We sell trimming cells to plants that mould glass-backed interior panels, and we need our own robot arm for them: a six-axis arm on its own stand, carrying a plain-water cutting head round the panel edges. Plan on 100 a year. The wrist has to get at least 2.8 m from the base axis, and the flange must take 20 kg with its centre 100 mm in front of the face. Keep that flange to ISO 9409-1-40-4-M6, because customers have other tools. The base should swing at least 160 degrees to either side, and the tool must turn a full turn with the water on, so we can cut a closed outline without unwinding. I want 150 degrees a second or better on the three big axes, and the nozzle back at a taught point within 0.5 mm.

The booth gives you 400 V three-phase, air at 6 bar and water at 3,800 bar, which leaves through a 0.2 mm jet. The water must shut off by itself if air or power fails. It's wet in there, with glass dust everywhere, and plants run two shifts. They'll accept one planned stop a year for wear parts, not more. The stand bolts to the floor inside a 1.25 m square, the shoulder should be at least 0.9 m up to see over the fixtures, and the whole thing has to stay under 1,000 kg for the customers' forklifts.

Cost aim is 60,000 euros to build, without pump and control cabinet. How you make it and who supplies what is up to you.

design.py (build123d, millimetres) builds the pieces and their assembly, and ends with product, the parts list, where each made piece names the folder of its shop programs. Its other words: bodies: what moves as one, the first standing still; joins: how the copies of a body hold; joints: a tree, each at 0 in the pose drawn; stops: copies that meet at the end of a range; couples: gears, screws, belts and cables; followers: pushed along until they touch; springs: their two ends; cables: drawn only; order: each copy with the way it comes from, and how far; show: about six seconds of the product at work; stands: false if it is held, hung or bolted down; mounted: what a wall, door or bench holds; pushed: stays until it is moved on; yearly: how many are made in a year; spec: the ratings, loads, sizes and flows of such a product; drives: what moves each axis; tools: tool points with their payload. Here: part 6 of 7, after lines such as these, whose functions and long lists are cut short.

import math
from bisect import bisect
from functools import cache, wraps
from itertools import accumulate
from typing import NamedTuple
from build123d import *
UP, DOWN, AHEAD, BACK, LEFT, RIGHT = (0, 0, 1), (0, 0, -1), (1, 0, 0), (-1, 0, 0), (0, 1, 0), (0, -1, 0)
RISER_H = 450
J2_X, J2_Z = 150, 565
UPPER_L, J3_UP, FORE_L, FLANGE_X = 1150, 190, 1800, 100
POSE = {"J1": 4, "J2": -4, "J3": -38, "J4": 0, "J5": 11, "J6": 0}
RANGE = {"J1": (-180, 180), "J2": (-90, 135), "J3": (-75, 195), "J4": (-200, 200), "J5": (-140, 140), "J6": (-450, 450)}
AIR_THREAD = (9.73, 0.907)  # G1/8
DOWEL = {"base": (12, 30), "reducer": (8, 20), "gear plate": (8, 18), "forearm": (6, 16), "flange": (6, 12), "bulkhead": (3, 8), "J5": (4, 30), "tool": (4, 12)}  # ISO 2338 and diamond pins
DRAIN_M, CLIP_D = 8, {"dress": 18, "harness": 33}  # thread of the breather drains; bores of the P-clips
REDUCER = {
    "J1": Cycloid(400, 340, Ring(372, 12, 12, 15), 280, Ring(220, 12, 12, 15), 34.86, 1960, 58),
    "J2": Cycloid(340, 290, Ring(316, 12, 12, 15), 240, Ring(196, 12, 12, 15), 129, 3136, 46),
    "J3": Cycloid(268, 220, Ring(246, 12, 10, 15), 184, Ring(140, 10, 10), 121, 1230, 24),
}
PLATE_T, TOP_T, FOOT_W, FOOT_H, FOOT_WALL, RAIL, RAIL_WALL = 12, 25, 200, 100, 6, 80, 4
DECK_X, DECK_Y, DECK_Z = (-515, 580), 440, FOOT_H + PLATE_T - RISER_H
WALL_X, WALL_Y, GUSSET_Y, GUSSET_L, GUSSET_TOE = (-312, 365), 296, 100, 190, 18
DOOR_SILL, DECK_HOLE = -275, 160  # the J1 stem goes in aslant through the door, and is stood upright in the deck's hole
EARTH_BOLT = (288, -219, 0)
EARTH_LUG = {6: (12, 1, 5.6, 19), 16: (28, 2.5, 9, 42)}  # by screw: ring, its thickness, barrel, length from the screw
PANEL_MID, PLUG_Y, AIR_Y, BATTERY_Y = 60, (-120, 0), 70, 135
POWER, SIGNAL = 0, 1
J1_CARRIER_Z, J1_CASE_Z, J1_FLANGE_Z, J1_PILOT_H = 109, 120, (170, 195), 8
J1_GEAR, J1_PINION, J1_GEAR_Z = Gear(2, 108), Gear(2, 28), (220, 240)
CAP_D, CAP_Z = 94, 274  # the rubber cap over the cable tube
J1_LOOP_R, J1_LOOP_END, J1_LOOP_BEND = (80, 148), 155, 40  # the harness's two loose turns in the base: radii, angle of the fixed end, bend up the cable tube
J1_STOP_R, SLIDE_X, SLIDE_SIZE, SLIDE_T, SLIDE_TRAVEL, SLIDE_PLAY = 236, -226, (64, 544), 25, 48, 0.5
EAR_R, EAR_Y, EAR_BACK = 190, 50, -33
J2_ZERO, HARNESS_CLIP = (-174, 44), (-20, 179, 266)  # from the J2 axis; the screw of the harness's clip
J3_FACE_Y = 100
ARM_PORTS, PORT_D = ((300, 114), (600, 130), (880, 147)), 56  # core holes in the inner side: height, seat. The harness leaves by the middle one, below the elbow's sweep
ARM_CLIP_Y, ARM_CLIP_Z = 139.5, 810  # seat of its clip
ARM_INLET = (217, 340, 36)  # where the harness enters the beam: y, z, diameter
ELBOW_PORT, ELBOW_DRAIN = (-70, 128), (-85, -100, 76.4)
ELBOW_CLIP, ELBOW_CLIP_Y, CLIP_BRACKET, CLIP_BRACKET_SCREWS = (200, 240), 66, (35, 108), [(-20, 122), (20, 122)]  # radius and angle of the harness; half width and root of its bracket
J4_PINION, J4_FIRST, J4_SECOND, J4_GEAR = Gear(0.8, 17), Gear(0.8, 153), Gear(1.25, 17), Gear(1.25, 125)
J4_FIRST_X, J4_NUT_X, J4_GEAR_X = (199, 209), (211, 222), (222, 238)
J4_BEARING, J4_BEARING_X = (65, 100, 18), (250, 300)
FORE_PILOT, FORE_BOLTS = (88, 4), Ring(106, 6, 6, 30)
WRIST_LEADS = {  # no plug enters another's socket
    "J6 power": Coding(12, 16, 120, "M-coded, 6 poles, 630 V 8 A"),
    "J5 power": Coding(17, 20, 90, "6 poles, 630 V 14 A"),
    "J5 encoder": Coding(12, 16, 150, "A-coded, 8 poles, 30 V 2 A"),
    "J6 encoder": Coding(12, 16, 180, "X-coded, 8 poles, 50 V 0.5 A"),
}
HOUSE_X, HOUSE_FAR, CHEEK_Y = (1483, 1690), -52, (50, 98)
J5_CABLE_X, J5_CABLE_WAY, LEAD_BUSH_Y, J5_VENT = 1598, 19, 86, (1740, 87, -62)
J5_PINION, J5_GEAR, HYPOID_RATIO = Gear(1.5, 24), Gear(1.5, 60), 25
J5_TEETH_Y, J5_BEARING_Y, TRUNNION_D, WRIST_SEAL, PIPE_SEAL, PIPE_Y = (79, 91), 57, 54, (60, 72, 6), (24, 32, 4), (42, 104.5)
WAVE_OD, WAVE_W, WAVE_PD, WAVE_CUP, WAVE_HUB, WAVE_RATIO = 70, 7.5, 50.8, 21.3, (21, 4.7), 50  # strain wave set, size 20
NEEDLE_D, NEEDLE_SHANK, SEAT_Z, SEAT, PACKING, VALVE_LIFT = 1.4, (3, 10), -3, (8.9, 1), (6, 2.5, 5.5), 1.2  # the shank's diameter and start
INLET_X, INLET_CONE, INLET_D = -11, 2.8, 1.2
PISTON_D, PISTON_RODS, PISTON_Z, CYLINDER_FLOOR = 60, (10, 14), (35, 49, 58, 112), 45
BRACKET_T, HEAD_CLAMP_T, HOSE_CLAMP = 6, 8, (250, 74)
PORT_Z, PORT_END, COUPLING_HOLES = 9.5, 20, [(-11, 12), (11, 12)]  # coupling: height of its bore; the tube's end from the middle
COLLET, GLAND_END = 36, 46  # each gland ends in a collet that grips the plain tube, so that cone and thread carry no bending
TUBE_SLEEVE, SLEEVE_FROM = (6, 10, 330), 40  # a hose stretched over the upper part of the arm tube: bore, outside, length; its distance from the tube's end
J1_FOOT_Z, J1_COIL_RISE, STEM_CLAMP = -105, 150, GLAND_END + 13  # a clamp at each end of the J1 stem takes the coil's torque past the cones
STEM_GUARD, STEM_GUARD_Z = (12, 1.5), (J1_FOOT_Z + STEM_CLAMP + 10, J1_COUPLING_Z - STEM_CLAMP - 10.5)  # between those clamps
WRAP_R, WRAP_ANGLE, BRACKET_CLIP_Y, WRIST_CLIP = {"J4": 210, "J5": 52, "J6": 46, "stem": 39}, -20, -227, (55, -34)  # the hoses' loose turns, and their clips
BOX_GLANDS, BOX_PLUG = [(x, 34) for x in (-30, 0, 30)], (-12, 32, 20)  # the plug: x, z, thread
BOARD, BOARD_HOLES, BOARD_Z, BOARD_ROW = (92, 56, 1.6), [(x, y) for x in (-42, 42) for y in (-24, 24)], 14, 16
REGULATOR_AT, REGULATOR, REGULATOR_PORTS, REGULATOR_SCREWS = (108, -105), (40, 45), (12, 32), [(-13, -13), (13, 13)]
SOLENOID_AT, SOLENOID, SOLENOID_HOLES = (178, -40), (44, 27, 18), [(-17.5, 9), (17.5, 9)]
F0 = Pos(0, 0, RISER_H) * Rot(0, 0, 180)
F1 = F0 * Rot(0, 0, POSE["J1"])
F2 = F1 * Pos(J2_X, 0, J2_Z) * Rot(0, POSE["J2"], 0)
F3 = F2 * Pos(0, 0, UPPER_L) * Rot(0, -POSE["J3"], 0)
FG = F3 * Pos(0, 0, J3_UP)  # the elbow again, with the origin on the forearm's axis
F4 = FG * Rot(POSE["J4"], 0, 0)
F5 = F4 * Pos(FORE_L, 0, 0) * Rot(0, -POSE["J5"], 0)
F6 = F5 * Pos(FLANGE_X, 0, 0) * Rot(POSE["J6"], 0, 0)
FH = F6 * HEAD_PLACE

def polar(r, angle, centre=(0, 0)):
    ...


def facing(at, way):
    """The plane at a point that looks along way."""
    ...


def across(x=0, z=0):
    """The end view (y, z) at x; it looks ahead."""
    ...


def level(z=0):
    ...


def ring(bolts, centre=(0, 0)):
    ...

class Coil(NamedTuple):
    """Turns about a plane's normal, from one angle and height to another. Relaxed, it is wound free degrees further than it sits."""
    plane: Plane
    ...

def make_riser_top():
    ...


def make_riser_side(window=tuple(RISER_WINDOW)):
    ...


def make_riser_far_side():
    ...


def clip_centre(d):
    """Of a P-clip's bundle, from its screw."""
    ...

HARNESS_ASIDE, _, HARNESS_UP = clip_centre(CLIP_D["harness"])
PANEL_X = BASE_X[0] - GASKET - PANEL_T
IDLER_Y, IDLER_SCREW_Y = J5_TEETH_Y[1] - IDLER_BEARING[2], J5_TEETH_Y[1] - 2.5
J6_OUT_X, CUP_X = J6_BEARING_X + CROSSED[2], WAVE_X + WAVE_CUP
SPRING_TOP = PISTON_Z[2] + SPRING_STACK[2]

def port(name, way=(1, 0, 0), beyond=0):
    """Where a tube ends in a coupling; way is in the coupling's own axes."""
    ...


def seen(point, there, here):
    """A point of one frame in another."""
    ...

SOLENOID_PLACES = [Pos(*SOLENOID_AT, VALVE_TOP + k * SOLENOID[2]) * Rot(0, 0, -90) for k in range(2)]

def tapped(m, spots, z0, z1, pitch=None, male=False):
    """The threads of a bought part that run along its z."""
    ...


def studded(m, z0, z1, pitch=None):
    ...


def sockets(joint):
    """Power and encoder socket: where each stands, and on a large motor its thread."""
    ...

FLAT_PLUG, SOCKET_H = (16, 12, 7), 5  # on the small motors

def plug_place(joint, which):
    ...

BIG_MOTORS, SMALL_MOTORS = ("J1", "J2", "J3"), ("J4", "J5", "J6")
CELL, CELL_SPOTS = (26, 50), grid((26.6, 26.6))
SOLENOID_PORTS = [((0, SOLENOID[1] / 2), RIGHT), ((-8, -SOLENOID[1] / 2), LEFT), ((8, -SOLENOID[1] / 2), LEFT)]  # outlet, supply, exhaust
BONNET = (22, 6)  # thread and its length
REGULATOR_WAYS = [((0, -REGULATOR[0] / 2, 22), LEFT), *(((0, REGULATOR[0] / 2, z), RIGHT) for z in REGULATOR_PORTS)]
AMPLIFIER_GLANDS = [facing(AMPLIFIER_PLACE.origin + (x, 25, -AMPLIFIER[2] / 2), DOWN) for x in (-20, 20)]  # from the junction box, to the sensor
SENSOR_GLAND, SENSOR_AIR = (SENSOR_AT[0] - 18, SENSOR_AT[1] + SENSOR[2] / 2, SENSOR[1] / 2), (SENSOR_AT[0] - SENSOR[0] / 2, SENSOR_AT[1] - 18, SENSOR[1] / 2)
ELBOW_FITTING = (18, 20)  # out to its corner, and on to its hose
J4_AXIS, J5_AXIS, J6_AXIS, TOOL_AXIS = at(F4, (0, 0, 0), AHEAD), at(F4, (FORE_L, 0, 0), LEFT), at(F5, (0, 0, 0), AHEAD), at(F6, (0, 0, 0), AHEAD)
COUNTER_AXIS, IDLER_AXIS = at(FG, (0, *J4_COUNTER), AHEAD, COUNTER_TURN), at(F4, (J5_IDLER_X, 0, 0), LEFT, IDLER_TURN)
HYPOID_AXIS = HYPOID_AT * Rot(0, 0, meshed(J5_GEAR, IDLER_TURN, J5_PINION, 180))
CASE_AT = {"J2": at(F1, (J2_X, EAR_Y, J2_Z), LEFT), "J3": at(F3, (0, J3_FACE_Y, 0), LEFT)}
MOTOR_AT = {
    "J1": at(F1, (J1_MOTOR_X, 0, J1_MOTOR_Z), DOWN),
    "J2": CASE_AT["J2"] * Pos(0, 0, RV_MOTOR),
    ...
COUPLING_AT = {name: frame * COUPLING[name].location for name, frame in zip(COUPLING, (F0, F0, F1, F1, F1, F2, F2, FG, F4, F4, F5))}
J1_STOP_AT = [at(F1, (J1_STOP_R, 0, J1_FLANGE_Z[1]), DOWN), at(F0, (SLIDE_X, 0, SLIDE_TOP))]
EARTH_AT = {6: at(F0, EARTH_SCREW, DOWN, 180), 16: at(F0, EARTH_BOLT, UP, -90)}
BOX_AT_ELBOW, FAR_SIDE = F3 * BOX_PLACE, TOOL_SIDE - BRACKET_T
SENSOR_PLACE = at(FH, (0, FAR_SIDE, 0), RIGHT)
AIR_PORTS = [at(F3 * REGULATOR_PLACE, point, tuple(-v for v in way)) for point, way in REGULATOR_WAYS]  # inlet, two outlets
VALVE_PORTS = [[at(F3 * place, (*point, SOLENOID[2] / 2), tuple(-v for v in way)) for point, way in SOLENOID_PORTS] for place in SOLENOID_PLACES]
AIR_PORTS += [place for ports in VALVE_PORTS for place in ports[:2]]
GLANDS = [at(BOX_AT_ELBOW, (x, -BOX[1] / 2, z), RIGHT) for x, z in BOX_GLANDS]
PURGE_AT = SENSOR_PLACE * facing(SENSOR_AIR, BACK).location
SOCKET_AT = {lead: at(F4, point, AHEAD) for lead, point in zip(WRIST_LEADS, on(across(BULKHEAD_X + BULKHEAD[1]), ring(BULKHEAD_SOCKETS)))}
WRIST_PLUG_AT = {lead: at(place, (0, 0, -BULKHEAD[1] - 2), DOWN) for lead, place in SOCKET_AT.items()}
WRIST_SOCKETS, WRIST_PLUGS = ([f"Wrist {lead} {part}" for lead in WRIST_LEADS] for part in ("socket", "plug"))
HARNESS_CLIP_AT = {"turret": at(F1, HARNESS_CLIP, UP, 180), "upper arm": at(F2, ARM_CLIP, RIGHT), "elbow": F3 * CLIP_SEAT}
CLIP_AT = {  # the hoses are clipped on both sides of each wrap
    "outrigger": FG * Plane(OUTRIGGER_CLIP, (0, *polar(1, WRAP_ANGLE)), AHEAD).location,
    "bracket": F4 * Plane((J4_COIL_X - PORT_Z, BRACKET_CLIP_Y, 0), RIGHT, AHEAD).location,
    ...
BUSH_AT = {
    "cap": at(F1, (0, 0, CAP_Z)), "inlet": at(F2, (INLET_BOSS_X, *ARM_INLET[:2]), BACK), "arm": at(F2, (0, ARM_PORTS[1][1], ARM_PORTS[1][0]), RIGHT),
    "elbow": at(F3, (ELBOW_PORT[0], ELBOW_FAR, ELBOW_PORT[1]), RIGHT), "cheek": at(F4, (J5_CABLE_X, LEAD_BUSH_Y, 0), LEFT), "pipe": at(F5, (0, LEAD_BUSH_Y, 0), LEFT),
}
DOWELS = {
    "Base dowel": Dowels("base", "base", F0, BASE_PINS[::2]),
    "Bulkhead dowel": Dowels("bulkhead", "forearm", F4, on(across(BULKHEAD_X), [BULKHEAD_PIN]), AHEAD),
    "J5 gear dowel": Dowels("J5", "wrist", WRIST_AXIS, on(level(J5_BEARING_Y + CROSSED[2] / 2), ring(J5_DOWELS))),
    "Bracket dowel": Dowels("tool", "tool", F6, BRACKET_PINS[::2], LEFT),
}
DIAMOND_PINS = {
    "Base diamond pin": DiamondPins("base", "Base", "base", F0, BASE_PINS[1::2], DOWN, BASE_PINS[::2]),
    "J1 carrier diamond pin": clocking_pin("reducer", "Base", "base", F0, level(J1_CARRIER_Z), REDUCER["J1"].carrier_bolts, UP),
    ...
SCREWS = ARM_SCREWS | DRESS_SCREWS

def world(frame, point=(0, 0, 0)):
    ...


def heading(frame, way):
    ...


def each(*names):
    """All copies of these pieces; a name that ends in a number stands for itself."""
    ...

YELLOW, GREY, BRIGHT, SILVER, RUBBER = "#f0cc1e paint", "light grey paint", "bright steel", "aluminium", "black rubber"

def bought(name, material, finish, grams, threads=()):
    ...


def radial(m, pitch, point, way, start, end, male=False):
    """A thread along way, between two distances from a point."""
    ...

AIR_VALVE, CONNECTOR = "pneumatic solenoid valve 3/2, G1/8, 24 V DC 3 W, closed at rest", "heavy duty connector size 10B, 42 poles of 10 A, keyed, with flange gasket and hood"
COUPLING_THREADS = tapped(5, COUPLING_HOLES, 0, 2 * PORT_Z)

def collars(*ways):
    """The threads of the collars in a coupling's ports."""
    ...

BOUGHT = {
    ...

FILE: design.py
    "Junction box lid": bought("junction box 120 x 80 x 90 with lid, IP66", "PC", "white plastic", 65),
    "Regulator": bought("air regulator G1/8, 0 to 10 bar, with gauge", "aluminium", SILVER, 220, tapped(4, REGULATOR_SCREWS, 0, 12) + [radial(*AIR_THREAD, *way, 0, 8) for way in REGULATOR_WAYS]
                        + tapped(BONNET[0], [(0, 0)], REGULATOR[1], REGULATOR[1] - BONNET[1], 1)),
    "Regulator knob": bought("air regulator G1/8, 0 to 10 bar, with gauge", "POM", "black plastic", 35, studded(BONNET[0], REGULATOR[1], REGULATOR[1] - BONNET[1], 1)),
    "Air valve": bought(AIR_VALVE, "aluminium", SILVER, 43, [radial(*AIR_THREAD, (*point, SOLENOID[2] / 2), way, 0, 8) for point, way in SOLENOID_PORTS]),
    "Air valve coil": bought(AIR_VALVE, "pa6 over copper", "black plastic", 63),
    "Silencer": bought("sintered exhaust silencer G1/8", "bronze", "bronze", 9, studded(AIR_THREAD[0], 0, -6, AIR_THREAD[1])),
    "Air fitting": bought("push-in pneumatic fitting G1/8, 8 mm tube, straight, 10 bar", "brass", "nickel", 17, studded(AIR_THREAD[0], 0, -6, AIR_THREAD[1])),
    "Plain coupling": bought("coned coupling 1/4 inch with 60 degree seats and anti-vibration collet glands, 4000 bar, through holes", "stainless steel 316", "stainless steel", 160, collars(AHEAD)),
    "Tapped coupling": bought("coned coupling 1/4 inch with 60 degree seats and anti-vibration collet glands, 4000 bar, tapped holes", "stainless steel 316", "stainless steel", 160, COUPLING_THREADS),
    "Angle coupling": bought("coned elbow 1/4 inch with 60 degree seats and anti-vibration collet glands, 4000 bar, tapped holes", "stainless steel 316", "stainless steel", 175, COUPLING_THREADS),
    "Splice elbow": bought("coned elbow 1/4 inch with 60 degree seats and anti-vibration collet glands, 4000 bar, through holes", "stainless steel 316", "stainless steel", 175, collars(AHEAD, UP)),
    "Reducing coupling": bought("coned reducer 1/4 to 1/8 inch with 60 degree seats and anti-vibration collet glands, 4000 bar", "stainless steel 316", "stainless steel", 160),
}


def motor_case(joint):
    return [f"{joint} stator", f"{joint} brake", f"{joint} encoder"]


def whole_motor(joint):
    return [*motor_case(joint), f"{joint} rotor"]


def flat_plugs(joint):
    return [f"Flat {kind} plug-{SMALL_MOTORS.index(joint) + 1}" for kind in ("power", "encoder")]


def whole_reducer(joint):
    return [f"{joint} reducer {part}" for part in ("case", "carrier", "input")]


BODIES = {
    "base": ["Base", "Riser top"],
    "turret": ["Turret", "J1 reducer case", "J1 seal", "J1 stop pin-1", "J1 buffer-1", "Cable cap", "Harness clip-1", "J1 stem", "Stem guard", "J1 yoke", "Angle coupling-4", *(f"Stem clamp half-{k + 1}" for k in range(4)),
               *motor_case("J1"), *motor_case("J2"), "Power plug-1", "Power plug-2", "Encoder plug-1", "Encoder plug-2", "J2 reducer case", "J2 stop pin",
               "J2 buffer", "Cable guard", "Guard sleeve", "Grease nipple-1", "Grease nipple-2", "J1 coupling bracket", "Angle coupling-1", "Turret tube", "Strut", "Tapped coupling-1", "J2 coil"],
    "upper arm": ["Upper arm", "J2 reducer carrier", "J3 reducer carrier", "Cable cover", "Cover sleeve", "Cover plug", "Core plug", "Grommet", "Inlet bush", "Harness clip-2", "J2 drum plate", "J2 disc", "J3 drum plate", "J3 disc",
                  "Drum", "Drum sleeve", "Plain coupling-2", "Arm tube", "Tube sleeve", "Tapped coupling-2", "J3 coil"],
    "elbow": ["Elbow housing", "J3 reducer case", *motor_case("J3"), "J3 power plug", "Encoder plug-3", "J3 stop pin", "J3 buffer", "Elbow grommet", "Hatch gasket", "Hatch cover", "Grease nipple-3",
              "Grease nipple-4", "J4 gear plate", "Gear case dowel", "J4 gear case", *motor_case("J4"), "Countershaft bearing outer ring", "J4 bearing outer ring", "J4 outer spacer", "J4 shim", "J4 retainer",
              "J4 seal", "J4 tail seal", "Outrigger", "Angle coupling-2", "J4 coil", "Sensor amplifier", "Valve plate", "Junction box", "Junction box lid", "Interface board", "Cable gland",
              *flat_plugs("J4"), "Clip bracket", "Harness clip-3", "Drain-1", "Drain-4", "Drain-5", "Dress clip-1", "Box plug", "Regulator", "Regulator knob", "Air valve", "Air valve coil", "Silencer", *(f"Air fitting-{k + 1}" for k in range(len(AIR_PORTS)))],
    "forearm": ["Forearm", "J4 spindle", "J4 gear", "Spindle key", "Spindle lock nut", "J4 bearing inner ring", "J4 inner spacer", "Wrist housing", "Gear cover gasket", "Wrist gear cover",
                "Motor cover gasket", "Motor cover", "J5 gearbox case", *motor_case("J5"), "Idler pin", "Idler bearing inner ring", "Idler washer", "Wrist bearing outer ring-1", "J5 seal",
                "Eccentric bush", "Gear lid gasket", "Gear lid", "Pipe seal", *flat_plugs("J5"), "Wrist bulkhead", *WRIST_SOCKETS, *WRIST_PLUGS, "Drain-2", "Drain-3", "Dress clip-2", "Dress clip-3", "Dress clip-4",
                "Lead bush-1", "Grease nipple-5", "Forearm bracket", "Angle coupling-3", "Forearm tube", "Tube clamp half", "Tapped coupling-3", "J5 coil"],
    "wrist": ["Wrist body", "J5 gear", "Wear sleeve", "Cable pipe", "Lead bush-2", "Wrist bearing inner ring-1", "Wrist cover gasket", "Wrist cover", *motor_case("J6"), "Wrist nose", "J6 circular spline",
              *flat_plugs("J6"), "Seal cap", "J6 seal", "Grease nipple-6", "Dress clip-5", "Wrist bearing outer ring-2", "Wrist drum", "Wrist drum sleeve", "Coil arm", "Reducing coupling"],
    "tool": ["Tool flange", "J6 flexspline", "Wrist bearing inner ring-2", "Tool adapter", "Tool stem", "Tool bracket", "Hose clamp half", "Head clamp", "Valve body", "Valve seat",
             "Needle packing", "Back-up ring", "Inlet gland", "Nozzle tube", "Orifice", "Nozzle nut", "Actuator base", "Actuator bell", "Disc spring stack", "Spring shim", "Piston O-ring-1", "Laser sensor", "Purge elbow", "J6 coil"],
    "piston": ["Piston", "Needle", "Piston O-ring-2", "Rod O-ring", f"Air fitting-{len(AIR_PORTS) + 1}"],
    "J1 input": ["J1 reducer input", "J1 centre gear"],
    "J1 rotor": ["J1 rotor", "J1 pinion", "J1 pinion washer"],
    "J2 rotor": ["J2 rotor", "J2 reducer input"],
    "J3 rotor": ["J3 rotor", "J3 reducer input"],
    "J4 countershaft": ["J4 countershaft", "J4 first gear", "First gear key", "Countershaft bearing inner ring", "Countershaft washer"],
    "J4 rotor": ["J4 rotor", "J4 pinion"],
    "J5 idler": ["J5 idler", "Idler bearing outer ring"],
    "J5 pinion": ["J5 pinion", "J5 gearbox shaft", "J5 pinion washer"],
    "J5 rotor": ["J5 rotor"],
    "J6 rotor": ["J6 rotor", "J6 wave generator", "Wave generator washer"],
    "J1 stop": ["Stop slide", "Stop link", "J1 stop pin-2", "J1 buffer-2"],
}


def joined(how, host, *names):
    return [[copy, *each(host), how] for copy in each(*names)]


JOINS = [
    *joined("weld", "Riser deck", "Riser foot", "Riser rail", "Riser side", "Riser far side", "Riser cross plate", "Riser gusset"),
    *joined("weld", "Riser top", "Riser side", "Riser far side", "Riser cross plate"),
    *joined("weld", "Riser cross plate-1", "Riser side", "Riser far side", "Riser gusset-1", "Riser gusset-2"),
    *joined("weld", "Riser cross plate-2", "Riser side", "Riser far side", "Riser gusset-3", "Riser gusset-4"),
    *joined("weld", "Riser foot-1", "Riser rail"), *joined("weld", "Riser foot-2", "Riser rail"),
    # A shaft seal is sold 0.3 larger than its bore, and drawn at the bore's size
    *joined("press", "Turret", "J1 seal"), *joined("press", "J4 gear plate", "J4 tail seal"), *joined("press", "J4 retainer", "J4 seal"), *joined("press", "Wrist housing", "J5 seal"),
    *joined("press", "Upper arm", "Core plug", "Grommet", "Inlet bush"), *joined("press", "Cable cover", "Cover plug"), *joined("press", "Elbow housing", "Elbow grommet"),
    *joined("press", "Gear lid", "Pipe seal"), *joined("press", "Seal cap", "J6 seal"),
    *joined("press", "Turret", "Cable cap"), *joined("press", "Cable cap", "Stem guard"), *joined("press", "Wrist housing", "Lead bush-1"), *joined("press", "Cable pipe", "Lead bush-2"),
    *joined("press", "Wrist body", "Wear sleeve", "Cable pipe"), *joined("press", "J4 spindle", "J4 gear"),
    *joined("press", "Base", "Base dowel"), *joined("press", "Forearm", "Bulkhead dowel"), *joined("press", "Tool bracket", "Bracket dowel"),
    *(join for name, pins in DIAMOND_PINS.items() for join in joined("press", pins.host, name)),
    *([plug, f"{joint} {part}-1", "press"] for joint in SMALL_MOTORS for plug, part in zip(flat_plugs(joint), ("stator", "encoder"))),
    *joined("press", "J4 countershaft", "Countershaft bearing inner ring-2"), *joined("press", "J4 spindle", "J4 bearing inner ring"), *joined("press", "J5 idler", "Idler bearing outer ring"),
    *joined("press", "Piston", "Needle"), *joined("press", "Arm tube", "Tube sleeve"),
]


def hinge(name, on_body, moves, frame, way=UP, point=(0, 0, 0)):
    travel = {"range": [v - POSE[name] for v in RANGE[name]]} if name in RANGE else {}
    return {"name": name, "type": "hinge", "on": on_body, "moves": moves, "at": world(frame, point), "axis": heading(frame, way), **travel}


def shaft(body, on_body, frame, way=UP, point=(0, 0, 0)):
    return hinge(body, on_body, body, frame, way, point)


JOINTS = [
    hinge("J1", "base", "turret", F0, UP, (0, 0, J1_FLANGE_Z[0])),
    hinge("J2", "turret", "upper arm", F2, LEFT, (0, EAR_Y, 0)),
    hinge("J3", "upper arm", "elbow", F3, RIGHT, (0, J3_FACE_Y, 0)),
    hinge("J4", "elbow", "forearm", FG, AHEAD, (J4_BEARING_X[1], 0, 0)),
    hinge("J5", "forearm", "wrist", F5, RIGHT, (0, J5_BEARING_Y, 0)),
    hinge("J6", "wrist", "tool", F5, AHEAD, (J6_OUT_X, 0, 0)),
    {"name": "jet", "type": "slide", "on": "tool", "moves": "piston", "at": world(FH, (0, 0, PISTON_Z[1])), "axis": heading(FH, UP), "range": [0, VALVE_LIFT]},
    {"name": "J1 stop", "type": "slide", "on": "base", "moves": "J1 stop", "at": world(J1_STOP_AT[1]), "axis": heading(F0, LEFT), "range": [-SLIDE_TRAVEL, SLIDE_TRAVEL]},
    shaft("J1 input", "turret", F1, UP, (0, 0, J1_FLANGE_Z[0])), shaft("J1 rotor", "turret", MOTOR_AT["J1"], DOWN),
    shaft("J2 rotor", "turret", MOTOR_AT["J2"]), shaft("J3 rotor", "elbow", MOTOR_AT["J3"]),
    shaft("J4 countershaft", "elbow", COUNTER_AXIS, UP, (0, 0, J4_FIRST_X[1])), shaft("J4 rotor", "elbow", MOTOR_AT["J4"]),
    shaft("J5 idler", "forearm", IDLER_AXIS, DOWN, (0, 0, IDLER_Y)), shaft("J5 pinion", "forearm", HYPOID_AXIS, DOWN, (0, 0, CHEEK_Y[0])), shaft("J5 rotor", "forearm", MOTOR_AT["J5"]),
    shaft("J6 rotor", "wrist", MOTOR_AT["J6"]),
]


def geared(follows, drive, ratio, *between, **more):
    return {"follows": follows, "drive": drive, "ratio": ratio, "between": each(*between), **more}


COUPLES = [
    geared("J1 input", "J1", REDUCER["J1"].ratio, "J1 reducer input", "J1 reducer carrier", unit=True),
    geared("J1 rotor", "J1 input", -J1_GEAR.teeth / J1_PINION.teeth, "J1 pinion", "J1 centre gear"),
    *(geared(f"{joint} rotor", joint, REDUCER[joint].ratio, f"{joint} reducer input", f"{joint} reducer carrier", unit=True) for joint in CASE_AT),
    geared("J4 countershaft", "J4", -J4_GEAR.teeth / J4_SECOND.teeth, "J4 countershaft", "J4 gear"),
    geared("J4 rotor", "J4 countershaft", -J4_FIRST.teeth / J4_PINION.teeth, "J4 pinion", "J4 first gear"),
    geared("J5 idler", "J5", -1, "J5 idler", "J5 gear"),
    geared("J5 pinion", "J5 idler", -J5_GEAR.teeth / J5_PINION.teeth, "J5 pinion", "J5 idler"),
    geared("J5 rotor", "J5 pinion", HYPOID_RATIO, "J5 rotor", "J5 gearbox shaft", unit=True),
    geared("J6 rotor", "J6", -WAVE_RATIO, "J6 wave generator", "J6 flexspline", unit=True),
]
# At the joint, in N m and degrees a second: rated (motor and gearing less their losses, or the reducer's own if lower), peak, speed
RATINGS = {"J1": (1960, 4900, 175), "J2": (3130, 7800, 175), "J3": (1230, 3000, 180), "J4": (125, 300, 350), "J5": (62, 120, 360), "J6": (24, 56, 600)}
LINKS = dict(zip(BODIES, (F0, F1, F2, F3, F4, F5, F6, FH)))


def coil_between(joint, first, second):
    """A coil winds and unwinds like a torsion spring, between a tube end on each of two links."""
    return {"copy": f"{joint} coil-1", **{end: [body, world(frame, point)] for end, (body, frame, point) in (("from", first), ("to", second))}}


SPRINGS = [
    coil_between("J1", ("base", F0, port("J1 splice", UP)), ("turret", F1, port("J1 foot", UP))),  # the lower coil and the elbow, which take half the swing, stand with the base
    coil_between("J2", ("turret", F1, port("J2 strut", BACK)), ("upper arm", F2, port("J2 disc", BACK))),
    coil_between("J3", ("upper arm", F2, port("J3 disc", BACK)), ("elbow", FG, port("outrigger", UP))),
    coil_between("J4", ("elbow", FG, port("outrigger")), ("forearm", F4, port("forearm"))),
    coil_between("J5", ("forearm", F4, port("J5 tab")), ("wrist", F5, port("J5 arm"))),
    coil_between("J6", ("wrist", F5, port("J5 arm", BACK)), ("tool", FH, (INLET_X, 0, 0))),
    {"copy": "Disc spring stack-1", "from": ["piston", world(FH, (0, 0, PISTON_Z[2]))], "to": ["tool", world(FH, (0, 0, SPRING_TOP))]},
]


# ---- Order of assembly

def put(names, frame=F0, way=UP, travel=100):
    return {"put": [copy for name in names for copy in ([name] if name[0] == "@" else each(name))], "from": heading(frame, way), "travel": travel}


def lead(names, frame, *moves):
    """Several straight moves, from its place outward."""
    return {"put": put(names)["put"], "path": [heading(frame, move) for move in moves]}


def screw(*names):
    return [put([name], SCREWS[name].frame, SCREWS[name].way, SCREWS[name].length + 10) for name in names]


def group(name, first, *then):
    return {"group": name, "steps": [{"put": put(first)["put"]}, *then]}


def bearing(name, number):
    return [f"{name} inner ring-{number}", f"{name} outer ring-{number}"]


def plugs(joint, power, signal):
    return put([power, signal], MOTOR_AT[joint], LEFT, 30 if joint in BIG_MOTORS else 5)


def dowel(name, way):
    return put([name], DOWELS[name].frame, way, DOWEL[DOWELS[name].kind][1] + 5)


def pins_into(host):
    """All the diamond pins of a piece, pressed in while it is still on the bench."""
    return [put([name], pins.frame, pins.way, DOWEL[pins.kind][1] + 5) for name, pins in DIAMOND_PINS.items() if pins.host == host]


def clip(number, name):
    return [put([f"Dress clip-{number}"], CLIP_AT[name], UP, 10), *screw(f"{name.title()} clip screw")]


def drum_sleeves(drum):
    return put(each("Drum sleeve")[3 * drum - 3:3 * drum], F2, LEFT)


PULL = GLAND_END - PORT_END + 1  # how far a tube slides into its coupling

RISER_STEPS = [
    {"put": each("Riser foot")}, put(["Riser rail"]), put(["Riser deck"]), put(["Riser cross plate"], travel=330), put(["Riser side", "Riser far side"], travel=330), put(["Riser gusset"], travel=330),
    put(["Riser top"]), put(["Anchor"], travel=40), put(["Riser earth lug"], travel=20), *screw("Earth bolt"),
]
DOOR_STEPS = [  # and from the turret down into the riser
    put(["Stem clamp half-1"], F1, LEFT, 20), put(["Stem guard"], F1, DOWN, STEM_GUARD_Z[1] + TOP_T + 5), put(["J1 stem"], F1, DOWN, RISER_H + J1_FOOT_Z + PORT_END),
    put(["Stem clamp half-2"], F1, LEFT, 20), *screw("J1 clamp screw"),
    group("foot", ["J1 yoke"], put(["Angle coupling-4"], F1, BACK, 20), *screw("Foot coupling screw"), put(["Stem clamp half-3"], F1, BACK, 20)),
    lead(["@foot"], F1, (0, 0, -STEM_CLAMP), (0, -400, 0)), put(["Stem clamp half-4"], F1, BACK, 20), *screw("J1 foot clamp screw"),
    group("J1 coils", ["J1 coil"], put(["Splice elbow"], F0, LEFT, 40), lead(["J1 lower coil"], F0, (-PULL, 0, 0), (0, 0, -J1_COIL_RISE))),
    lead(["@J1 coils"], F0, (*polar(-PULL, POSE["J1"]), 0), (0, -158, 0), (0, 0, DOOR_SILL - DECK_Z - 3), (0, -320, 0)), lead(["Plain coupling-1"], F0, (PULL, 0, 0), (0, 0, 150), (0, -250, 0)), *screw("Inlet coupling screw"),
    put(["Cable guard"], F1, LEFT, 200), put(["Guard sleeve"], F1, LEFT), *screw("Guard screw"), put(["Strut"], F1, DOWN, 70), *screw("Strut screw", "Strut coupling screw"),
]
BASE_STEPS = [
    *pins_into("Turret"), put(["J1 seal"], F1, DOWN), group("J1 drive", whole_reducer("J1"), put(["J1 centre gear"]), *screw("J1 gear screw")), put(["@J1 drive"], F1, DOWN), *screw("J1 case screw"),
    put(["J1 stop pin-1"], F1, DOWN, 40), put(["J1 buffer-1"], F1, DOWN, 40),
    group("base", ["Base"], dowel("Base dowel", DOWN), *pins_into("Base"), put(["J1 outlet plug"], F0, RIGHT, 20),
          put(["Stop link"]), put(["Stop slide"]), put(["Shoulder screw"], travel=80), put(["J1 stop pin-2"], travel=40), put(["J1 buffer-2"], travel=40)),
    put(["@base"], F0, DOWN), *screw("J1 carrier screw"), put(["Cable tube"], F0, DOWN, 300), *screw("Cable tube screw"),
    put(["Base earth lug"], F0, DOWN), *screw("Earth screw"), put(["Panel gasket"], F0, BACK),
    group("panel", ["Connector panel"], put(["Power connector housing", "Power connector hood"], F0, BACK), put(["Connector housing", "Connector hood"], F0, BACK), put(["Air inlet union"], F0, BACK), put(["Air inlet nut"], F0, AHEAD),
          put(["Battery case"], F0, BACK), *screw("Connector screw"), put(["Cell"], F0, BACK), put(["Battery lid"], F0, BACK), *screw("Battery screw")),
    put(["@panel"], F0, BACK), *screw("Panel screw"),
    group("J1 motor", whole_motor("J1"), put(["J1 pinion"], F1, DOWN), put(["J1 pinion washer"], F1, DOWN), *screw("J1 pinion screw")), put(["@J1 motor"], F1, UP, 520), *screw("J1 motor screw"),
    plugs("J1", "Power plug-1", "Encoder plug-1"), put(["Grease nipple-1"], F1, UP, 30), put(["Grease nipple-2"], F1, RIGHT, 30), *screw("J1 vent screw"),
    put(["Cable cap"], F1, UP, 20), put(["Harness clip-1"], F1, UP, 20), *screw("Harness clip screw"),
]
ARM_STEPS = [
    put(whole_reducer("J2"), F1, LEFT, 300), *screw("J2 case screw"), put(whole_motor("J2"), F1, RIGHT, 220), *screw("J2 motor screw", "J2 draw screw"),
    plugs("J2", "Power plug-2", "Encoder plug-2"), put(["J2 stop pin"], F1, LEFT, 40), put(["J2 buffer"], F1, LEFT, 70),
    group("upper arm", ["Upper arm"], *pins_into("Upper arm")), put(["@upper arm"], F1, LEFT, 250), *screw("J2 carrier screw"),
    group("elbow", ["Elbow housing"], put(["Drain-1"], F3, DOWN, 10), put(["Drain-4", "Drain-5"], F3, BACK, 10), *pins_into("Elbow housing"), put(whole_reducer("J3"), F3, LEFT), *screw("J3 case screw"),
          put(whole_motor("J3"), F3, RIGHT, 250), *screw("J3 motor screw", "J3 draw screw"),
          plugs("J3", "J3 power plug", "Encoder plug-3"), put(["J3 stop pin"], F3, LEFT, 40), put(["J3 buffer"], F3, LEFT, 50), put(["Grease nipple-3"], F3, RIGHT, 30),
          put(["Clip bracket"], F3, RIGHT, 70), *screw("Clip bracket screw"), put(["Harness clip-3"], HARNESS_CLIP_AT["elbow"], UP, 20), *screw("Elbow clip screw")),
    put(["@elbow"], F3, RIGHT), *screw("J3 carrier screw", "Vent screw"), put(["Core plug", "Grommet", "Elbow grommet"], F2, RIGHT, 20), put(["Inlet bush"], F2, BACK, 20),
    put(["Harness clip-2"], F2, RIGHT, 20), *screw("Arm clip screw"), put(["Cable cover"], F2, LEFT), put(["Cover sleeve"], F2, LEFT), *screw("Cable cover screw"), put(["Cover plug"], F2, LEFT, 20),
]
J4_STEPS = [
    group("J4 motor", whole_motor("J4"), put(["J4 pinion"], FG, AHEAD), *screw("J4 pinion screw"), plugs("J4", *flat_plugs("J4"))),
    group("gear plate", ["J4 gear plate"], *pins_into("J4 gear plate"), put(["J4 tail seal"], FG, AHEAD), put(["@J4 motor"], FG, BACK), *screw("J4 motor screw"),
          put(["Sensor amplifier"], FG, AHEAD), *screw("Amplifier screw")),
    put(["Gear case dowel"], FG, AHEAD, 30), put(["@gear plate"], FG, AHEAD, 220), put(["Hatch gasket"], F3, RIGHT), put(["Hatch cover"], F3, RIGHT), *screw("Hatch screw"),
    group("countershaft", ["J4 countershaft"], put(bearing("Countershaft bearing", 2), FG, AHEAD, 20)),
    group("retainer", ["J4 retainer"], put(["J4 seal"], FG, AHEAD, 20)),
    group("gear case", ["J4 gear case"], put(bearing("J4 bearing", 1), FG, AHEAD), put(["J4 inner spacer", "J4 outer spacer"], FG, AHEAD),
          put(bearing("J4 bearing", 2), FG, AHEAD), put(["J4 shim"], FG, AHEAD), put(["@retainer"], FG, AHEAD), *screw("Retainer screw"), put(["Outrigger"], FG, AHEAD), *screw("Outrigger screw"), put(["J4 spindle"], FG, AHEAD, 200),
          lead(["Spindle key"], J4_AXIS, (8, 0, 0), (0, 0, -100)), put(["@countershaft"], FG, BACK), put(["J4 gear"], FG, BACK), put(["Spindle lock nut"], FG, BACK),
          lead(["First gear key"], COUNTER_AXIS, (4, 0, 0), (0, 0, -60)), put(["J4 first gear"], FG, BACK), put(bearing("Countershaft bearing", 1), FG, BACK, 20),
          put(["Countershaft washer"], FG, BACK, 20), *screw("Countershaft screw"), put(["Grease nipple-4"], FG, AHEAD, 30), *screw("J4 vent screw")),
    put(["@gear case"], FG, AHEAD), *screw("Gear case screw"), group("forearm", ["Forearm"], *pins_into("Forearm")), put(["@forearm"], FG, AHEAD), *screw("Forearm screw"), put(["Drain-2"], F4, DOWN, 10),
    put(["Angle coupling-2"], FG, BACK, 30), *screw("Outrigger coupling screw"), lead(["J4 coil"], COUPLING_AT["outrigger"], (PULL, 0, 0), (0, 0, -1000)), *clip(1, "outrigger"),
]
WRIST_STEPS = [
    group("nose", ["Tool flange"], put(bearing("Wrist bearing", 2), F5, BACK), *screw("Flange screw"), put(["Wrist nose"], F5, BACK), put(["J6 flexspline"], F5, BACK), *screw("Flexspline screw"),
          put(["J6 circular spline"], F5, BACK), *screw("Circular spline screw"), put(["Grease nipple-6"], F5, UP, 10), *screw("J6 vent screw")),
    group("cap", ["Seal cap"], put(["J6 seal"], F5, AHEAD, 20)), group("J6 motor", whole_motor("J6"), plugs("J6", *flat_plugs("J6"))),
    group("wrist", ["Wrist body"], put(["Wear sleeve"], F5, LEFT, 30), put(["Cable pipe"], F5, LEFT, 30), put(["@J6 motor"], F5, BACK, 140), *screw("J6 motor screw"), put(["J6 wave generator"], F5, AHEAD),
          put(["Wave generator washer"], F5, AHEAD), *screw("Wave generator screw"), put(["@nose"], F5, AHEAD), put(["@cap"], F5, AHEAD), *screw("Nose screw"),
          put(["Wrist cover gasket"], F5, BACK), put(["Wrist cover"], F5, BACK), *screw("Wrist cover screw")),
    group("idler", ["J5 idler"], put(bearing("Idler bearing", 1), F4, RIGHT, 30), put(["Idler pin"], F4, LEFT, 30), put(["Idler washer"], F4, RIGHT, 20)),
    group("J5 motor", [*whole_motor("J5"), "J5 gearbox case", "J5 gearbox shaft"], put(["Eccentric bush"], F4, LEFT, 50), plugs("J5", *flat_plugs("J5"))),
    group("lid", ["Gear lid"], put(["Pipe seal"], F4, RIGHT, 10)),
    group("wrist unit", ["Wrist housing"], put(["J5 seal"], F4, LEFT), put(bearing("Wrist bearing", 1), F4, LEFT), *screw("J5 bearing screw"), put(["@wrist"], F4, RIGHT, 170), dowel("J5 gear dowel", UP),
          put(["J5 gear"], F4, LEFT), *screw("J5 gear screw"), put(["@J5 motor"], F4, RIGHT, 160), put(["@idler"], F4, LEFT), *screw("Idler screw"),
          put(["J5 pinion"], F4, LEFT), put(["J5 pinion washer"], F4, LEFT), *screw("J5 pinion screw", "Gearbox screw"), put(["Lead bush"], F4, LEFT, 40), put(["Gear lid gasket"], F4, LEFT),
          put(["@lid"], F4, LEFT), put(["Gear cover gasket"], F4, LEFT), put(["Wrist gear cover"], F4, LEFT), *screw("Gear cover screw", "J5 vent screw"), put(["Grease nipple-5"], F4, UP, 30),
          put(["Motor cover gasket"], F4, RIGHT), put(["Motor cover"], F4, RIGHT), *screw("Motor cover screw"), put(["Drain-3"], F4, RIGHT, 10), *clip(4, "cover")),
    group("bulkhead", ["Wrist bulkhead"], put(WRIST_SOCKETS, F4, AHEAD, 30), put(WRIST_PLUGS, F4, BACK, 30)), dowel("Bulkhead dowel", AHEAD), put(["@bulkhead"], F4, AHEAD),
    put(["@wrist unit"], F4, AHEAD), *(lead([name], F4, (-27, 0, 0), (0, y, z)) for name, (y, z) in zip(each("Wrist unit screw"), ring(FORE_BOLTS))),
]
AIR_STEPS = [
    group("valves", ["Valve plate"], put(["Junction box"], F3), *screw("Box screw"), put(["Interface board"], F3), *screw("Board screw"), put(["Junction box lid"], F3), put(["Regulator", "Regulator knob"], F3),
          *screw("Regulator screw"), put(["Air valve-1", "Air valve coil-1"], F3), put(["Air valve-2", "Air valve coil-2"], F3), *screw("Air valve screw"), put(["Silencer"], F3, BACK, 10),
          *(put([f"Air fitting-{k + 1}"], place, UP, 10) for k, place in enumerate(AIR_PORTS))),
    put(["@valves"], F3), *screw("Valve plate screw"), put(["Cable gland"], F3, RIGHT, 20), put(["Box plug"], F3, LEFT, 20),
]
INWARD_STEPS = [  # the water line from the elbow down to the turret
    put(["J3 drum plate"], F2, LEFT, 200), *screw("J3 drum plate screw"), lead(["J3 coil"], F3, (-PULL, 0, 0), (0, 120, 0)), put(["Tapped coupling-2"], F2, DOWN, 40), put(["Drum-2"], F2, LEFT, 200),
    drum_sleeves(2), put(["Drum-3"], F2, LEFT), drum_sleeves(3), put(["J3 disc"], F2, LEFT), *screw("J3 drum screw", "J3 coupling screw"),
    group("arm tube", ["Arm tube"], put(["Tube sleeve"], F2, UP, SLEEVE_FROM + TUBE_SLEEVE[2] + 10)), lead(["@arm tube"], F2, (0, 0, -PULL), (0, 80, 0)),
    put(["J2 drum plate"], F2, LEFT, 200), *screw("J2 drum plate screw"), put(["Drum-1"], F2, LEFT), drum_sleeves(1), lead(["J2 disc"], F2, (0, 2, 0), (30, 0, -30), (0, 100, 0)), *screw("J2 drum screw"),
    lead(["Plain coupling-2"], F2, (0, 0, -PULL), (0, 60, 0)), *screw("J2 coupling screw"), lead(["J2 coil"], F2, (0, 0, -PULL), (0, 60, 0)), put(["Tapped coupling-1"], F1, DOWN, 40),
    lead(["Turret tube"], F1, (0, 0, -PULL), (0, 450, 0)), put(["Angle coupling-1"], F1, RIGHT, 200), lead(["J1 coupling bracket"], F1, (0, -2, 15), (0, -200, 0)), *screw("J1 bracket screw", "J1 coupling screw"),
]
OUTWARD_STEPS = [  # and out to the nozzle
    put(["Angle coupling-3"], COUPLING_AT["forearm"], BACK, 40), put(["Forearm bracket"], F4, UP, 220), *screw("Forearm bracket screw", "Forearm coupling screw"), put(["Tube clamp half-1"], F4, RIGHT, 30),
    lead(["Forearm tube"], F4, (PULL, 0, 0), (0, -200, 0)), put(["Tube clamp half-2"], F4, RIGHT, 30), put(["Dress clip-3"], F4, RIGHT, 30), *screw("Tube clamp screw"), *clip(2, "bracket"),
    put(["Tapped coupling-3"], F4, AHEAD, 80), *screw("J5 coupling screw"),
    put(["Wrist drum"], F5, RIGHT), put(["Wrist drum sleeve"], F5, RIGHT), group("coil arm", ["Coil arm"], *clip(5, "wrist")), put(["@coil arm"], F5, RIGHT), *screw("Wrist drum screw"),
    lead(["J5 coil"], F4, (PULL, 0, 0), (0, -120, 0)), put(["Reducing coupling"], F5, UP, 60), *screw("Wrist coupling screw"),
    group("adapter", ["Tool adapter"], *pins_into("Tool adapter")), put(["@adapter"], F6, AHEAD), *screw("Adapter screw"), put(["Tool stem"], F6, AHEAD), *screw("Stem screw"), lead(["J6 coil"], F5, (0, 0, PULL), (330, 0, 0)),
    group("piston", ["Piston"], put(["Needle", "Rod O-ring"], FH, DOWN, 20), put(["Piston O-ring-2"], FH, UP, 70)),
    group("head", ["Valve body"], put(["Valve seat"], FH, DOWN, 30), put(["Nozzle tube"], FH, DOWN, 30), put(["Orifice"], FH, DOWN, 20), put(["Nozzle nut"], FH, DOWN, 30), put(["Needle packing"], FH, UP, 30),
          put(["Back-up ring"], FH, UP, 30), put(["Actuator base"], FH, UP, 30), put(["Piston O-ring-1"], FH, UP, 20), put(["@piston"], FH, UP, 60), put(["Disc spring stack"], FH, UP, 60),
          put(["Spring shim"], FH, UP, 30), put(["Actuator bell"], FH, UP, 80), *screw("Actuator screw"), put([f"Air fitting-{len(AIR_PORTS) + 1}"], FH, UP, 20), put(["Inlet gland"], FH, BACK, 20)),
    put(["@head"], FH, AHEAD, 60),
    group("bracket", ["Tool bracket"], dowel("Bracket dowel", LEFT), *pins_into("Tool bracket"), put(["Laser sensor"], F6, RIGHT), *screw("Sensor screw"), put(["Purge elbow"], PURGE_AT, UP, 10)),
    lead(["@bracket"], F6, (0, -25, 0), (25, 0, 0), (0, -100, 0)), *screw("Tool bracket screw"), put(["Head clamp"], F6, LEFT), *screw("Valve body screw"),
    put(["Hose clamp half-1"], F6, LEFT), put(["Hose clamp half-2"], F6, LEFT), *screw("Hose clamp screw"),
]
ORDER = [
    *RISER_STEPS, group("arm", ["Turret"], *BASE_STEPS, *ARM_STEPS, *J4_STEPS, *WRIST_STEPS, *AIR_STEPS),
    put(["@arm"], travel=200), put(["Base washer"], travel=30), *screw("Base bolt"), *INWARD_STEPS, *DOOR_STEPS, *OUTWARD_STEPS,
]

# ---- Cables and hoses

class Spot(NamedTuple):
    """A point of a cable as drawn: the link that carries it, where it is and where it is heading."""
    body: str
    at: Vector
    way: Vector


def spot(body, point, way, frame=None):
    frame = frame or LINKS[body]
    return Spot(body, Vector(world(frame, point)), Vector(heading(frame, way)).normalized())


def laid(r, *legs):
    """Straight runs and bends through corner points; each leg is a link and its points."""
    corners = [(body, Vector(world(LINKS[body], point))) for body, *points in legs for point in points]
    ways = [(b - a).normalized() for (_, a), (_, b) in zip(corners, corners[1:])]
    spots = [Spot(*corners[0], ways[0])]
    for (body, corner), before, after in zip(corners[1:], ways, ways[1:]):
        setback = r * math.tan(math.radians(before.get_angle(after)) / 2)
        spots += [Spot(body, corner - before * setback, before), Spot(body, corner + after * setback, after)][:1 + (setback > 0.1)]
    return [*spots, Spot(*corners[-1], ways[-1])]


def wound(coil, frame, first, second, flare=0):
    """Loose turns round a joint, half of them on each of its links; they widen by flare."""
    count = round(abs(coil.end - coil.start) / 45)
    point = lambda part: Vector(coil.point(part, r=coil.r + flare * part))
    return [spot(first if 2 * k < count else second, point(k / count), point(k / count + 1e-4) - point(k / count - 1e-4), frame) for k in range(count + 1)]


def clipped(body, name, way):
    return [spot(body, Vector(clip_centre(CLIP_D["dress"])) + Vector(way) * along, way, CLIP_AT[name]) for along in (-7, 7)]


def lane(spots, offset, until=None):
    """Beside the middle of a bundle, as far as a link's so-manieth point."""
    aside, result = Plane(spots[0].at, z_dir=spots[0].way, x_dir=Vector(UP).cross(spots[0].way)).from_local_coords(offset) - spots[0].at, []
    for last, here in zip([spots[0], *spots], spots):
        if last.way.cross(here.way).length > 1e-6:
            aside = aside.rotate(Axis((0, 0, 0), last.way.cross(here.way)), last.way.get_angle(here.way))
        result.append(here._replace(at=here.at + aside))
    return result[:[s.body for s in spots].index(until[0]) + until[1]] if until else result


def cable(d, spots, finish=RUBBER):
    return {"d": d, "finish": finish, "through": [[s.body, [round(v, 2) for v in s.at], [round(v, 4) for v in s.way]] for s in spots]}


def ways(bush):
    """Where the cables pass through a bush: x, y and diameter."""
    plane, found = Plane(BUSH_AT[bush]), []
    for entry in CABLES:
        points = [plane.to_local_coords(Vector(point)) for _, point, _ in entry["through"]]
        found += [(round(a.X, 1), round(a.Y, 1), entry["d"]) for a, b in zip(points, points[1:]) if a.Z * b.Z < 0 and math.hypot(a.X - b.X, a.Y - b.Y) < 0.5 and math.hypot(a.X, a.Y) < CAP_D / 2]
    return tuple(found)


def pin(connector, y, z):
    """On the back of one of the base's two connectors."""
    return spot("base", (PANEL_X + 12, PLUG_Y[connector] + y, PANEL_MID + z), AHEAD)


def into(body, place, high):
    """Down into a plug, fitting or gland that stands so high on its place."""
    return spot(body, (0, 0, high), DOWN, place)


def out_of(body, place, high):
    return spot(body, (0, 0, high), UP, place)


def from_board(gland, x, aside=0):
    """From a terminal of the interface board out through a gland of its box."""
    terminal = spot("elbow", (x, -BOARD_ROW, BOARD_Z + 10), (0, -1, 1.5), BOX_AT_ELBOW)
    return [terminal, *(out_of("elbow", GLANDS[gland] * Pos(0, aside), high) for high in (-6, GLAND))]


def backward(spots):
    return [s._replace(way=-s.way) for s in spots[::-1]]


def motor_end(joint, which, body):
    place = MOTOR_AT[joint] * plug_place(joint, which)
    if joint in BIG_MOTORS:
        return [into(body, place, 2 * sockets(joint)[which][1] + 8 + lead_in) for lead_in in (6, 0)]
    return [spot(body, (FLAT_PLUG[0] / 2, 0, FLAT_PLUG[2] / 2), BACK, place)]


BLUE, DARK_BLUE, FITTING, GLAND = "#3d8fd1 plastic", "#44509c plastic", 21, 25
# A bush grips and seals each cable wherever the harness passes a wall; the ties that hold it in the base are left out


def base_loop(x, y, z):
    """Two loose turns in the base, z over its floor, and up the cable tube at x, y. Their 1.4 m take J1's half turns like a clock spring, so that no lead twists."""
    (inner, outer), angle = J1_LOOP_R, math.degrees(math.atan2(y, x))
    turns = Coil(level(z), outer, J1_LOOP_END + 720, angle + 105 + POSE["J1"], 0)
    foot = polar(J1_LOOP_BEND, angle + 90, (x, y))
    return [*wound(turns, F0, "base", "turret", inner - outer), spot("turret", (*foot, z), (*polar(1, angle - 90), 0)), spot("turret", (x, y, z + J1_LOOP_BEND), UP)]


# From the upper arm's clip to the elbow's the harness hangs in a free bow of 680, in the gap between the two castings, which neither enters at any angle of J3.
# It needs 470 at one end of the range, and 625 at the other, where it lies round the reducer's case
GAP_Y, ELBOW_RUN = ARM_CLIP_Y - HARNESS_UP, polar(*ELBOW_CLIP)
BOW_CORNERS = [(0, ARM_CLIP_Z + 7), (0, 850), (97, 893), (25, 980), (-135, 835), (-205, 895)]
BOW = laid(46, ("upper arm", *((x, GAP_Y, z) for x, z in BOW_CORNERS)), ("elbow", *((ELBOW_RUN[0], y, ELBOW_RUN[1]) for y in (GAP_Y, ELBOW_CLIP_Y + 7))))
# Up the cable tube, in a slack loop under the guard, through the upper arm, over the bow, round the J3 motor and down the J4 spindle
TRUNK_CLIP, TRUNK_AT = Vector(HARNESS_CLIP) + (-HARNESS_ASIDE, 0, HARNESS_UP), (0, 24)
TRUNK = [
    *base_loop(*TRUNK_AT, 17),
    *laid(42, ("turret", (*TRUNK_AT, 255), (*TRUNK_AT, 338), TRUNK_CLIP - (0, 25, 0), TRUNK_CLIP + (0, 62, 0), (-62, 297, 302), (-72, 297, 545), (16, 297, 545), (16, 297, 400), (-34, 220, 400)),
          ("upper arm", (-187, 220, 20), (-187, 224, 290), (-172, *ARM_INLET[:2]), (0, *ARM_INLET[:2]), (0, 198, ARM_PORTS[1][0]), (0, 66, ARM_PORTS[1][0]), (0, GAP_Y, ARM_CLIP_Z - 45), (0, GAP_Y, ARM_CLIP_Z - 7))),
    *BOW,
    *laid(42, ("elbow", *((ELBOW_RUN[0], y, ELBOW_RUN[1]) for y in (ELBOW_CLIP_Y - 7, 10)), (-98, -90, -70), (-92, -205, 20), *((ELBOW_PORT[0], y, ELBOW_PORT[1]) for y in (-205, -125, -20)), (50, 0, J3_UP), (150, 0, J3_UP)),
          ("forearm", (1130, 0, 0))),
]
TO_J3, TO_BOX, TO_J4 = (("elbow", count) for count in (6, 10, 13))  # where leads branch off
# In the bow the power leads lie in one braided sleeve and the signal leads in another, with the air hose beside them, so that each is thin enough to flex there
BOW_START, BOW_LEAD_IN = TRUNK.index(BOW[0]), 3  # they are gathered so many points before its first clip, and spread again as many after its second
BOW_SLEEVES = {POWER: (17, (-8, 0)), SIGNAL: (16, (8.5, 0))}  # diameter, place in the clips
LANES = {  # each lead's place in the trunk, and in the bow
    "J3 power": ((-8.8, 6.4), (-11.5, 0)), "J4 power": ((-8.4, -5.4), (-3.4, 0)), "J5 power": ((0, 5.5), (-7, 5.5)), "J6 power": ((-3.1, 0), (-7, -5.5)),
    "J3 encoder": ((0.6, 12), (9.3, 5)), "J4 encoder": ((0, -12), (9.3, -5)), "J5 encoder": ((0, -5.5), (4.2, -2.8)), "J6 encoder": ((3.1, 0), (4.2, 2.8)),
    "tool": ((8.4, 6.4), (12.6, 0)), "air": ((9, -6.6), (0.5, -10)),
}
LOOP_Y, LOOP_R = (110, 115.2), (45, 33)


def short_way(x, y, low, high, *onward):
    """To the motors on the turret."""
    return [*base_loop(x, y, low), *laid(38, ("turret", (x, y, 255), (x, y, high), *onward))[:-1]]


def in_trunk(lead, until=None):
    spread, gathered = (lane(TRUNK, offset, until) for offset in LANES[lead])
    first, last = BOW_START - BOW_LEAD_IN, BOW_START + len(BOW) + BOW_LEAD_IN
    return [*spread[:first], *gathered[first:last], *spread[last:]]


def to_wrist(lead):
    return [*in_trunk(lead), into("forearm", WRIST_PLUG_AT[lead], 2 * WRIST_LEADS[lead].m + 8)]


def j6_way(lead, y, z):
    """Past the J5 motor, out under the cover, round a loop that winds and unwinds like a clock spring, and in through the pipe."""
    loop = Coil(facing((FORE_L, y, 0), RIGHT), LOOP_R[0], 90, POSE["J5"] - 630, 0)
    return [out_of("forearm", SOCKET_AT[lead], 12),
            *laid(16, ("forearm", (1440, 14, z), (1495, 30.5, z), (J5_CABLE_X, 30.5, z), (J5_CABLE_X, y, z), (1630, y, z), (1715, y, LOOP_R[0]), (1750, y, LOOP_R[0]))),
            *wound(loop, F4, "forearm", "wrist", LOOP_R[1] - LOOP_R[0]), spot("wrist", (16, y, 14 + z / 2), (-0.2, 0, -1)), spot("wrist", (4, y - 8, z + 1), (-0.8, -1, -0.25)),
            *laid(16, ("wrist", (0, y - 19, z), (0, 30.5, z), (-24, 30.5, z)))]


MOTOR_CABLES = [
    cable(12, [pin(POWER, -40, -7), *short_way(20, -26, 39, 322, (14, -250, 340), (-136, -250, 429)), *motor_end("J1", POWER, "turret")]),
    cable(5, [pin(SIGNAL, -22, 8), *short_way(23, -1, 60.5, 345, (23, -150, 375), (-60, -185, 500), (-136, -185, 529)), *motor_end("J1", SIGNAL, "turret")]),
    cable(12, [pin(POWER, -40, 7), *short_way(32, -9, 51.5, 322, (36, -227, 322), (J2_X, -227, 322)), *motor_end("J2", POWER, "turret")]),
    cable(5, [pin(SIGNAL, -22, -8), *short_way(35, 5, 66, 345, (46, -300, 370), (J2_X, -328, 400)), *motor_end("J2", SIGNAL, "turret")]),
    cable(9, [pin(POWER, -10, 7), *in_trunk("J3 power", TO_J3), spot("elbow", (-55, -118, -178), (1, -0.3, -0.2)), *motor_end("J3", POWER, "elbow")]),
    cable(5, [pin(SIGNAL, -10, 8), *in_trunk("J3 encoder", TO_J3), spot("elbow", (-42, -202, -135), (1, -0.6, 0)), *motor_end("J3", SIGNAL, "elbow")]),
    cable(6, [pin(POWER, -10, -7), *in_trunk("J4 power", TO_J4), spot("elbow", (-25, -76, 145), (1, 0.3, 0.5)), *motor_end("J4", POWER, "elbow")]),
    cable(5, [pin(SIGNAL, -10, -8), *in_trunk("J4 encoder", TO_J4), spot("elbow", (-55, -88, 170), (0.3, 0.3, 1)), *motor_end("J4", SIGNAL, "elbow")]),
    cable(5, [pin(POWER, 20, 7), *to_wrist("J5 power")]),
    cable(5, [pin(SIGNAL, 2, 8), *to_wrist("J5 encoder")]),
    cable(5, [pin(POWER, 20, -7), *to_wrist("J6 power")]),
    cable(5, [pin(SIGNAL, 2, -8), *to_wrist("J6 encoder")]),
    cable(5, [out_of("forearm", SOCKET_AT["J5 power"], 12), spot("forearm", (1460, -22, 14), AHEAD), spot("forearm", (1520, -38, 13), (1, -0.15, -0.1)), *motor_end("J5", POWER, "forearm")]),
    cable(5, [out_of("forearm", SOCKET_AT["J5 encoder"], 12), *motor_end("J5", SIGNAL, "forearm")]),
    cable(5, [*j6_way("J6 power", LOOP_Y[1], 0), spot("wrist", (-41, 26, 11), (-0.4, -0.5, 1)), spot("wrist", (-42, 14, 25), (0.3, -1, 0.7)), spot("wrist", (-28, 3, 32), (1, -0.2, 0.1)), *motor_end("J6", POWER, "wrist")]),
    cable(5, [*j6_way("J6 encoder", LOOP_Y[0], -5.5), spot("wrist", (-54, 30.5, 5), (-1, 0, 0.7)), *motor_end("J6", SIGNAL, "wrist")]),
]
EARTH_LEAD = cable(4, [pin(POWER, 46, 0), spot("base", (-185, -40, 74), (1, 0.7, 0.05)), spot("base", (EARTH_LUG[6][3], 0, EARTH_LUG[6][2] / 2), BACK, EARTH_AT[6])], "#8fb82a plastic")
BATTERY_LEAD = cable(3, [spot("base", (PANEL_X + CELL[1] - 2, BATTERY_Y - 20, PANEL_MID), AHEAD), spot("base", (-232, 65, 78), RIGHT), *backward([pin(SIGNAL, 18, 10)])])
# Two hoses and the sensor's cable follow the water line. At each joint they lie in loose turns of the same hand as its coil, and close up with it:
# from R210 to 171 at J4, 52 to 44 at J5, and 39 to 29 at J6. The three turns round the stem that give J6 its range are added
DRESS = [
    spot("elbow", (285, -35, J3_UP + 178), (1, 0.25, 0.15)),
    *wound(Coil(across(335), WRAP_R["J4"] - 15, 70, 25, 10), FG, "elbow", "elbow", 10), *clipped("elbow", "outrigger", RIGHT),
    *wound(Coil(across(356), WRAP_R["J4"], WRAP_ANGLE - 45, -810, 128), FG, "elbow", "forearm"), *clipped("forearm", "bracket", RIGHT),
    *laid(45, ("forearm", (502, -245, 20), (504, -245, 75), (640, -215, 45), (760, -130, -42), (860, -77, -29), (960, -77, -29)))[1:], *clipped("forearm", "clamp", RIGHT), *clipped("forearm", "cover", LEFT),
    *wound(Coil(facing((FORE_L, -62, 0), RIGHT), WRAP_R["J5"], -90, 630 + POSE["J5"], 38), F4, "forearm", "wrist"), *clipped("wrist", "wrist", RIGHT),
    spot("wrist", (150, -78, -46), (1, 0.6, 0.3)),
    *wound(Coil(across(84), WRAP_R["J6"], 180, -180, 20), F6, "wrist", "wrist"),
    *wound(Coil(across(110), WRAP_R["J6"], -225, -360, 14), F6, "wrist", "wrist", -3),
    *wound(Coil(across(128), WRAP_R["stem"], -405, -1440, 70), F6, "wrist", "tool"),
]
ROUND_STEM = [spot("tool", *place) for place in (((225, 39, -25), (1, -0.2, 0)), ((HOSE_CLAMP[0], 35, 0), (0, -0.1, 1)), ((HOSE_CLAMP[0], 17, 32), (0, -1, 0.8)), ((HOSE_CLAMP[0], 1, HOSE_CLAMP[1] - 10), UP))]
DRESS_CABLES = [
    cable(7, [pin(SIGNAL, 18, 0), *in_trunk("tool", TO_BOX), spot("elbow", (-30, -200, 330), (0.2, 0.2, 1)), *backward(from_board(0, BOX_GLANDS[0][0]))]),
    cable(8, [spot("base", (PANEL_X + 22, AIR_Y, PANEL_MID), AHEAD), *in_trunk("air", TO_BOX), spot("elbow", (60, -215, 300), (0.7, 0, 1)), into("elbow", AIR_PORTS[0], FITTING)], BLUE),
    *(cable(8, [out_of("elbow", outlet, FITTING), into("elbow", ports[1], FITTING)], BLUE) for outlet, ports in zip(AIR_PORTS[1:], VALVE_PORTS)),
    *(cable(4.5, [*from_board(1, 16 * k - 8, 4.6 * k - 2.3), spot("elbow", (90, -178 - 6 * k, 385), AHEAD),
                  spot("elbow", (SOLENOID[0] / 2 + 46, 27, SOLENOID[2] / 2), BACK, F3 * place)]) for k, place in enumerate(SOLENOID_PLACES)),
    cable(8, [out_of("elbow", VALVE_PORTS[0][0], FITTING), *lane(DRESS, (0, -4.7)), *ROUND_STEM,
              spot("tool", (HOSE_CLAMP[0], 1, HOSE_CLAMP[1] + 10), UP), spot("tool", (219, 1, 160), UP), spot("tool", (244, 0, 185), AHEAD), spot("tool", (269, 0, 160), DOWN),
              into("piston", FH * Pos(0, 0, PISTON_Z[3]), FITTING)], DARK_BLUE),
    cable(11, ROUND_STEM),  # its spiral wrap
    cable(8, [out_of("elbow", VALVE_PORTS[1][0], FITTING), *lane(DRESS, (4.1, 2.4)), spot("tool", (224, 8, -32), (0.5, -1, -0.3)), spot("tool", (237, -19, -52), (0.3, -1, -0.8)),
              spot("tool", (ELBOW_FITTING[1], 0, ELBOW_FITTING[0]), BACK, PURGE_AT)], BLUE),
    cable(6, [*from_board(2, BOX_GLANDS[2][0]), spot("elbow", (125, -178, 300), (0.7, 0, -1)), spot("elbow", (200, -184, 130), (0.15, 0.15, -1)), spot("elbow", (215, -110, -45), (0, 1, -1.6)),
              spot("elbow", (215, -62, -72), LEFT), into("elbow", FG * AMPLIFIER_GLANDS[0].location, GLAND)]),
    cable(6, [out_of("elbow", FG * AMPLIFIER_GLANDS[1].location, GLAND), spot("elbow", (255, -62, -72), RIGHT), spot("elbow", (255, -110, -45), (0, -1, 1.6)), spot("elbow", (245, -186, 130), UP),
              spot("elbow", (245, -120, 335), (0, 1, 0.8)), *lane(DRESS, (-3.5, 2.2)), spot("tool", (213, 3, -24), (0.4, -1, 0.1)), spot("tool", (235, -28, -23), (1, -0.5, 0.4)),
              spot("tool", Vector(SENSOR_GLAND) + (0, 12, 0), RIGHT, SENSOR_PLACE)]),
]
FLOOR_CABLES = [  # toward the cabinet and the air main
    *(cable(d, laid(75, ("base", (PANEL_X - 126, y, PANEL_MID), (-530, y, PANEL_MID), (-590, y + 60, d / 2 - RISER_H), (-600 - 0.3 * y, 420, d / 2 - RISER_H)))) for d, y in zip((26, 16), PLUG_Y)),
    cable(8, laid(60, ("base", (PANEL_X - FITTING, AIR_Y, PANEL_MID), (-480, AIR_Y, PANEL_MID), (-560, -60, 120), (-545, -120, 0), (-535, 120, -200), (-640, 420, 4 - RISER_H))), BLUE),
    cable(7, laid(30, ("base", seen((EARTH_LUG[16][3], 0, EARTH_LUG[16][2] / 2), EARTH_AT[16], F0), *((EARTH_BOLT[0], y, z) for y, z in ((-350, 4.5), (-500, 3.5 - RISER_H), (-560, 3.5 - RISER_H)))))),  # earth strap
]
BRAIDED_SLEEVES = [cable(d, lane(TRUNK, offset)[BOW_START:BOW_START + len(BOW)]) for d, offset in BOW_SLEEVES.values()]
CABLES = [*MOTOR_CABLES, EARTH_LEAD, BATTERY_LEAD, *DRESS_CABLES, *FLOOR_CABLES, *BRAIDED_SLEEVES]

# Once round the edge of a moulded panel, 380 by 1280, with the jet leaning to follow its wall: J1 to J6, and seconds
TRIM_START = (-1, -5, -12, 0, 23, -1)
TRIM_PATH = [((14, 1, -5, -20, 16, -2), 0.7), ((16, 12, 11, -30, -4, 9), 0.5), ((13, 21, 23, -18, -18, 13), 0.5), ((-15, 18, 19, 18, -17, -11), 1.3),
             ((-18, 9, 7, 30, -2, -8), 0.5), ((-15, -2, -8, 20, 19, 1), 0.5), (TRIM_START, 0.6)]
SHOW = [
    {"move": dict(zip(POSE, TRIM_START)), "seconds": 0.6},
    {"move": {"jet": VALVE_LIFT}, "seconds": 0.2},
    *({"move": dict(zip(POSE, angles)), "seconds": seconds, "steady": True} for angles, seconds in TRIM_PATH),
    {"move": {"jet": 0}, "seconds": 0.2},
    {"move": dict.fromkeys(POSE, 0), "seconds": 0.6},
]

if __name__ == "__main__":
    assembly = Compound(children=[
        F0 * make_riser_top(),  # Riser top-1
        F0 * Pos(0, WALL_Y + PLATE_T) * make_riser_side(),  # Riser side-1
        F0 * Pos(0, -WALL_Y) * make_riser_far_side(),  # Riser far side-1
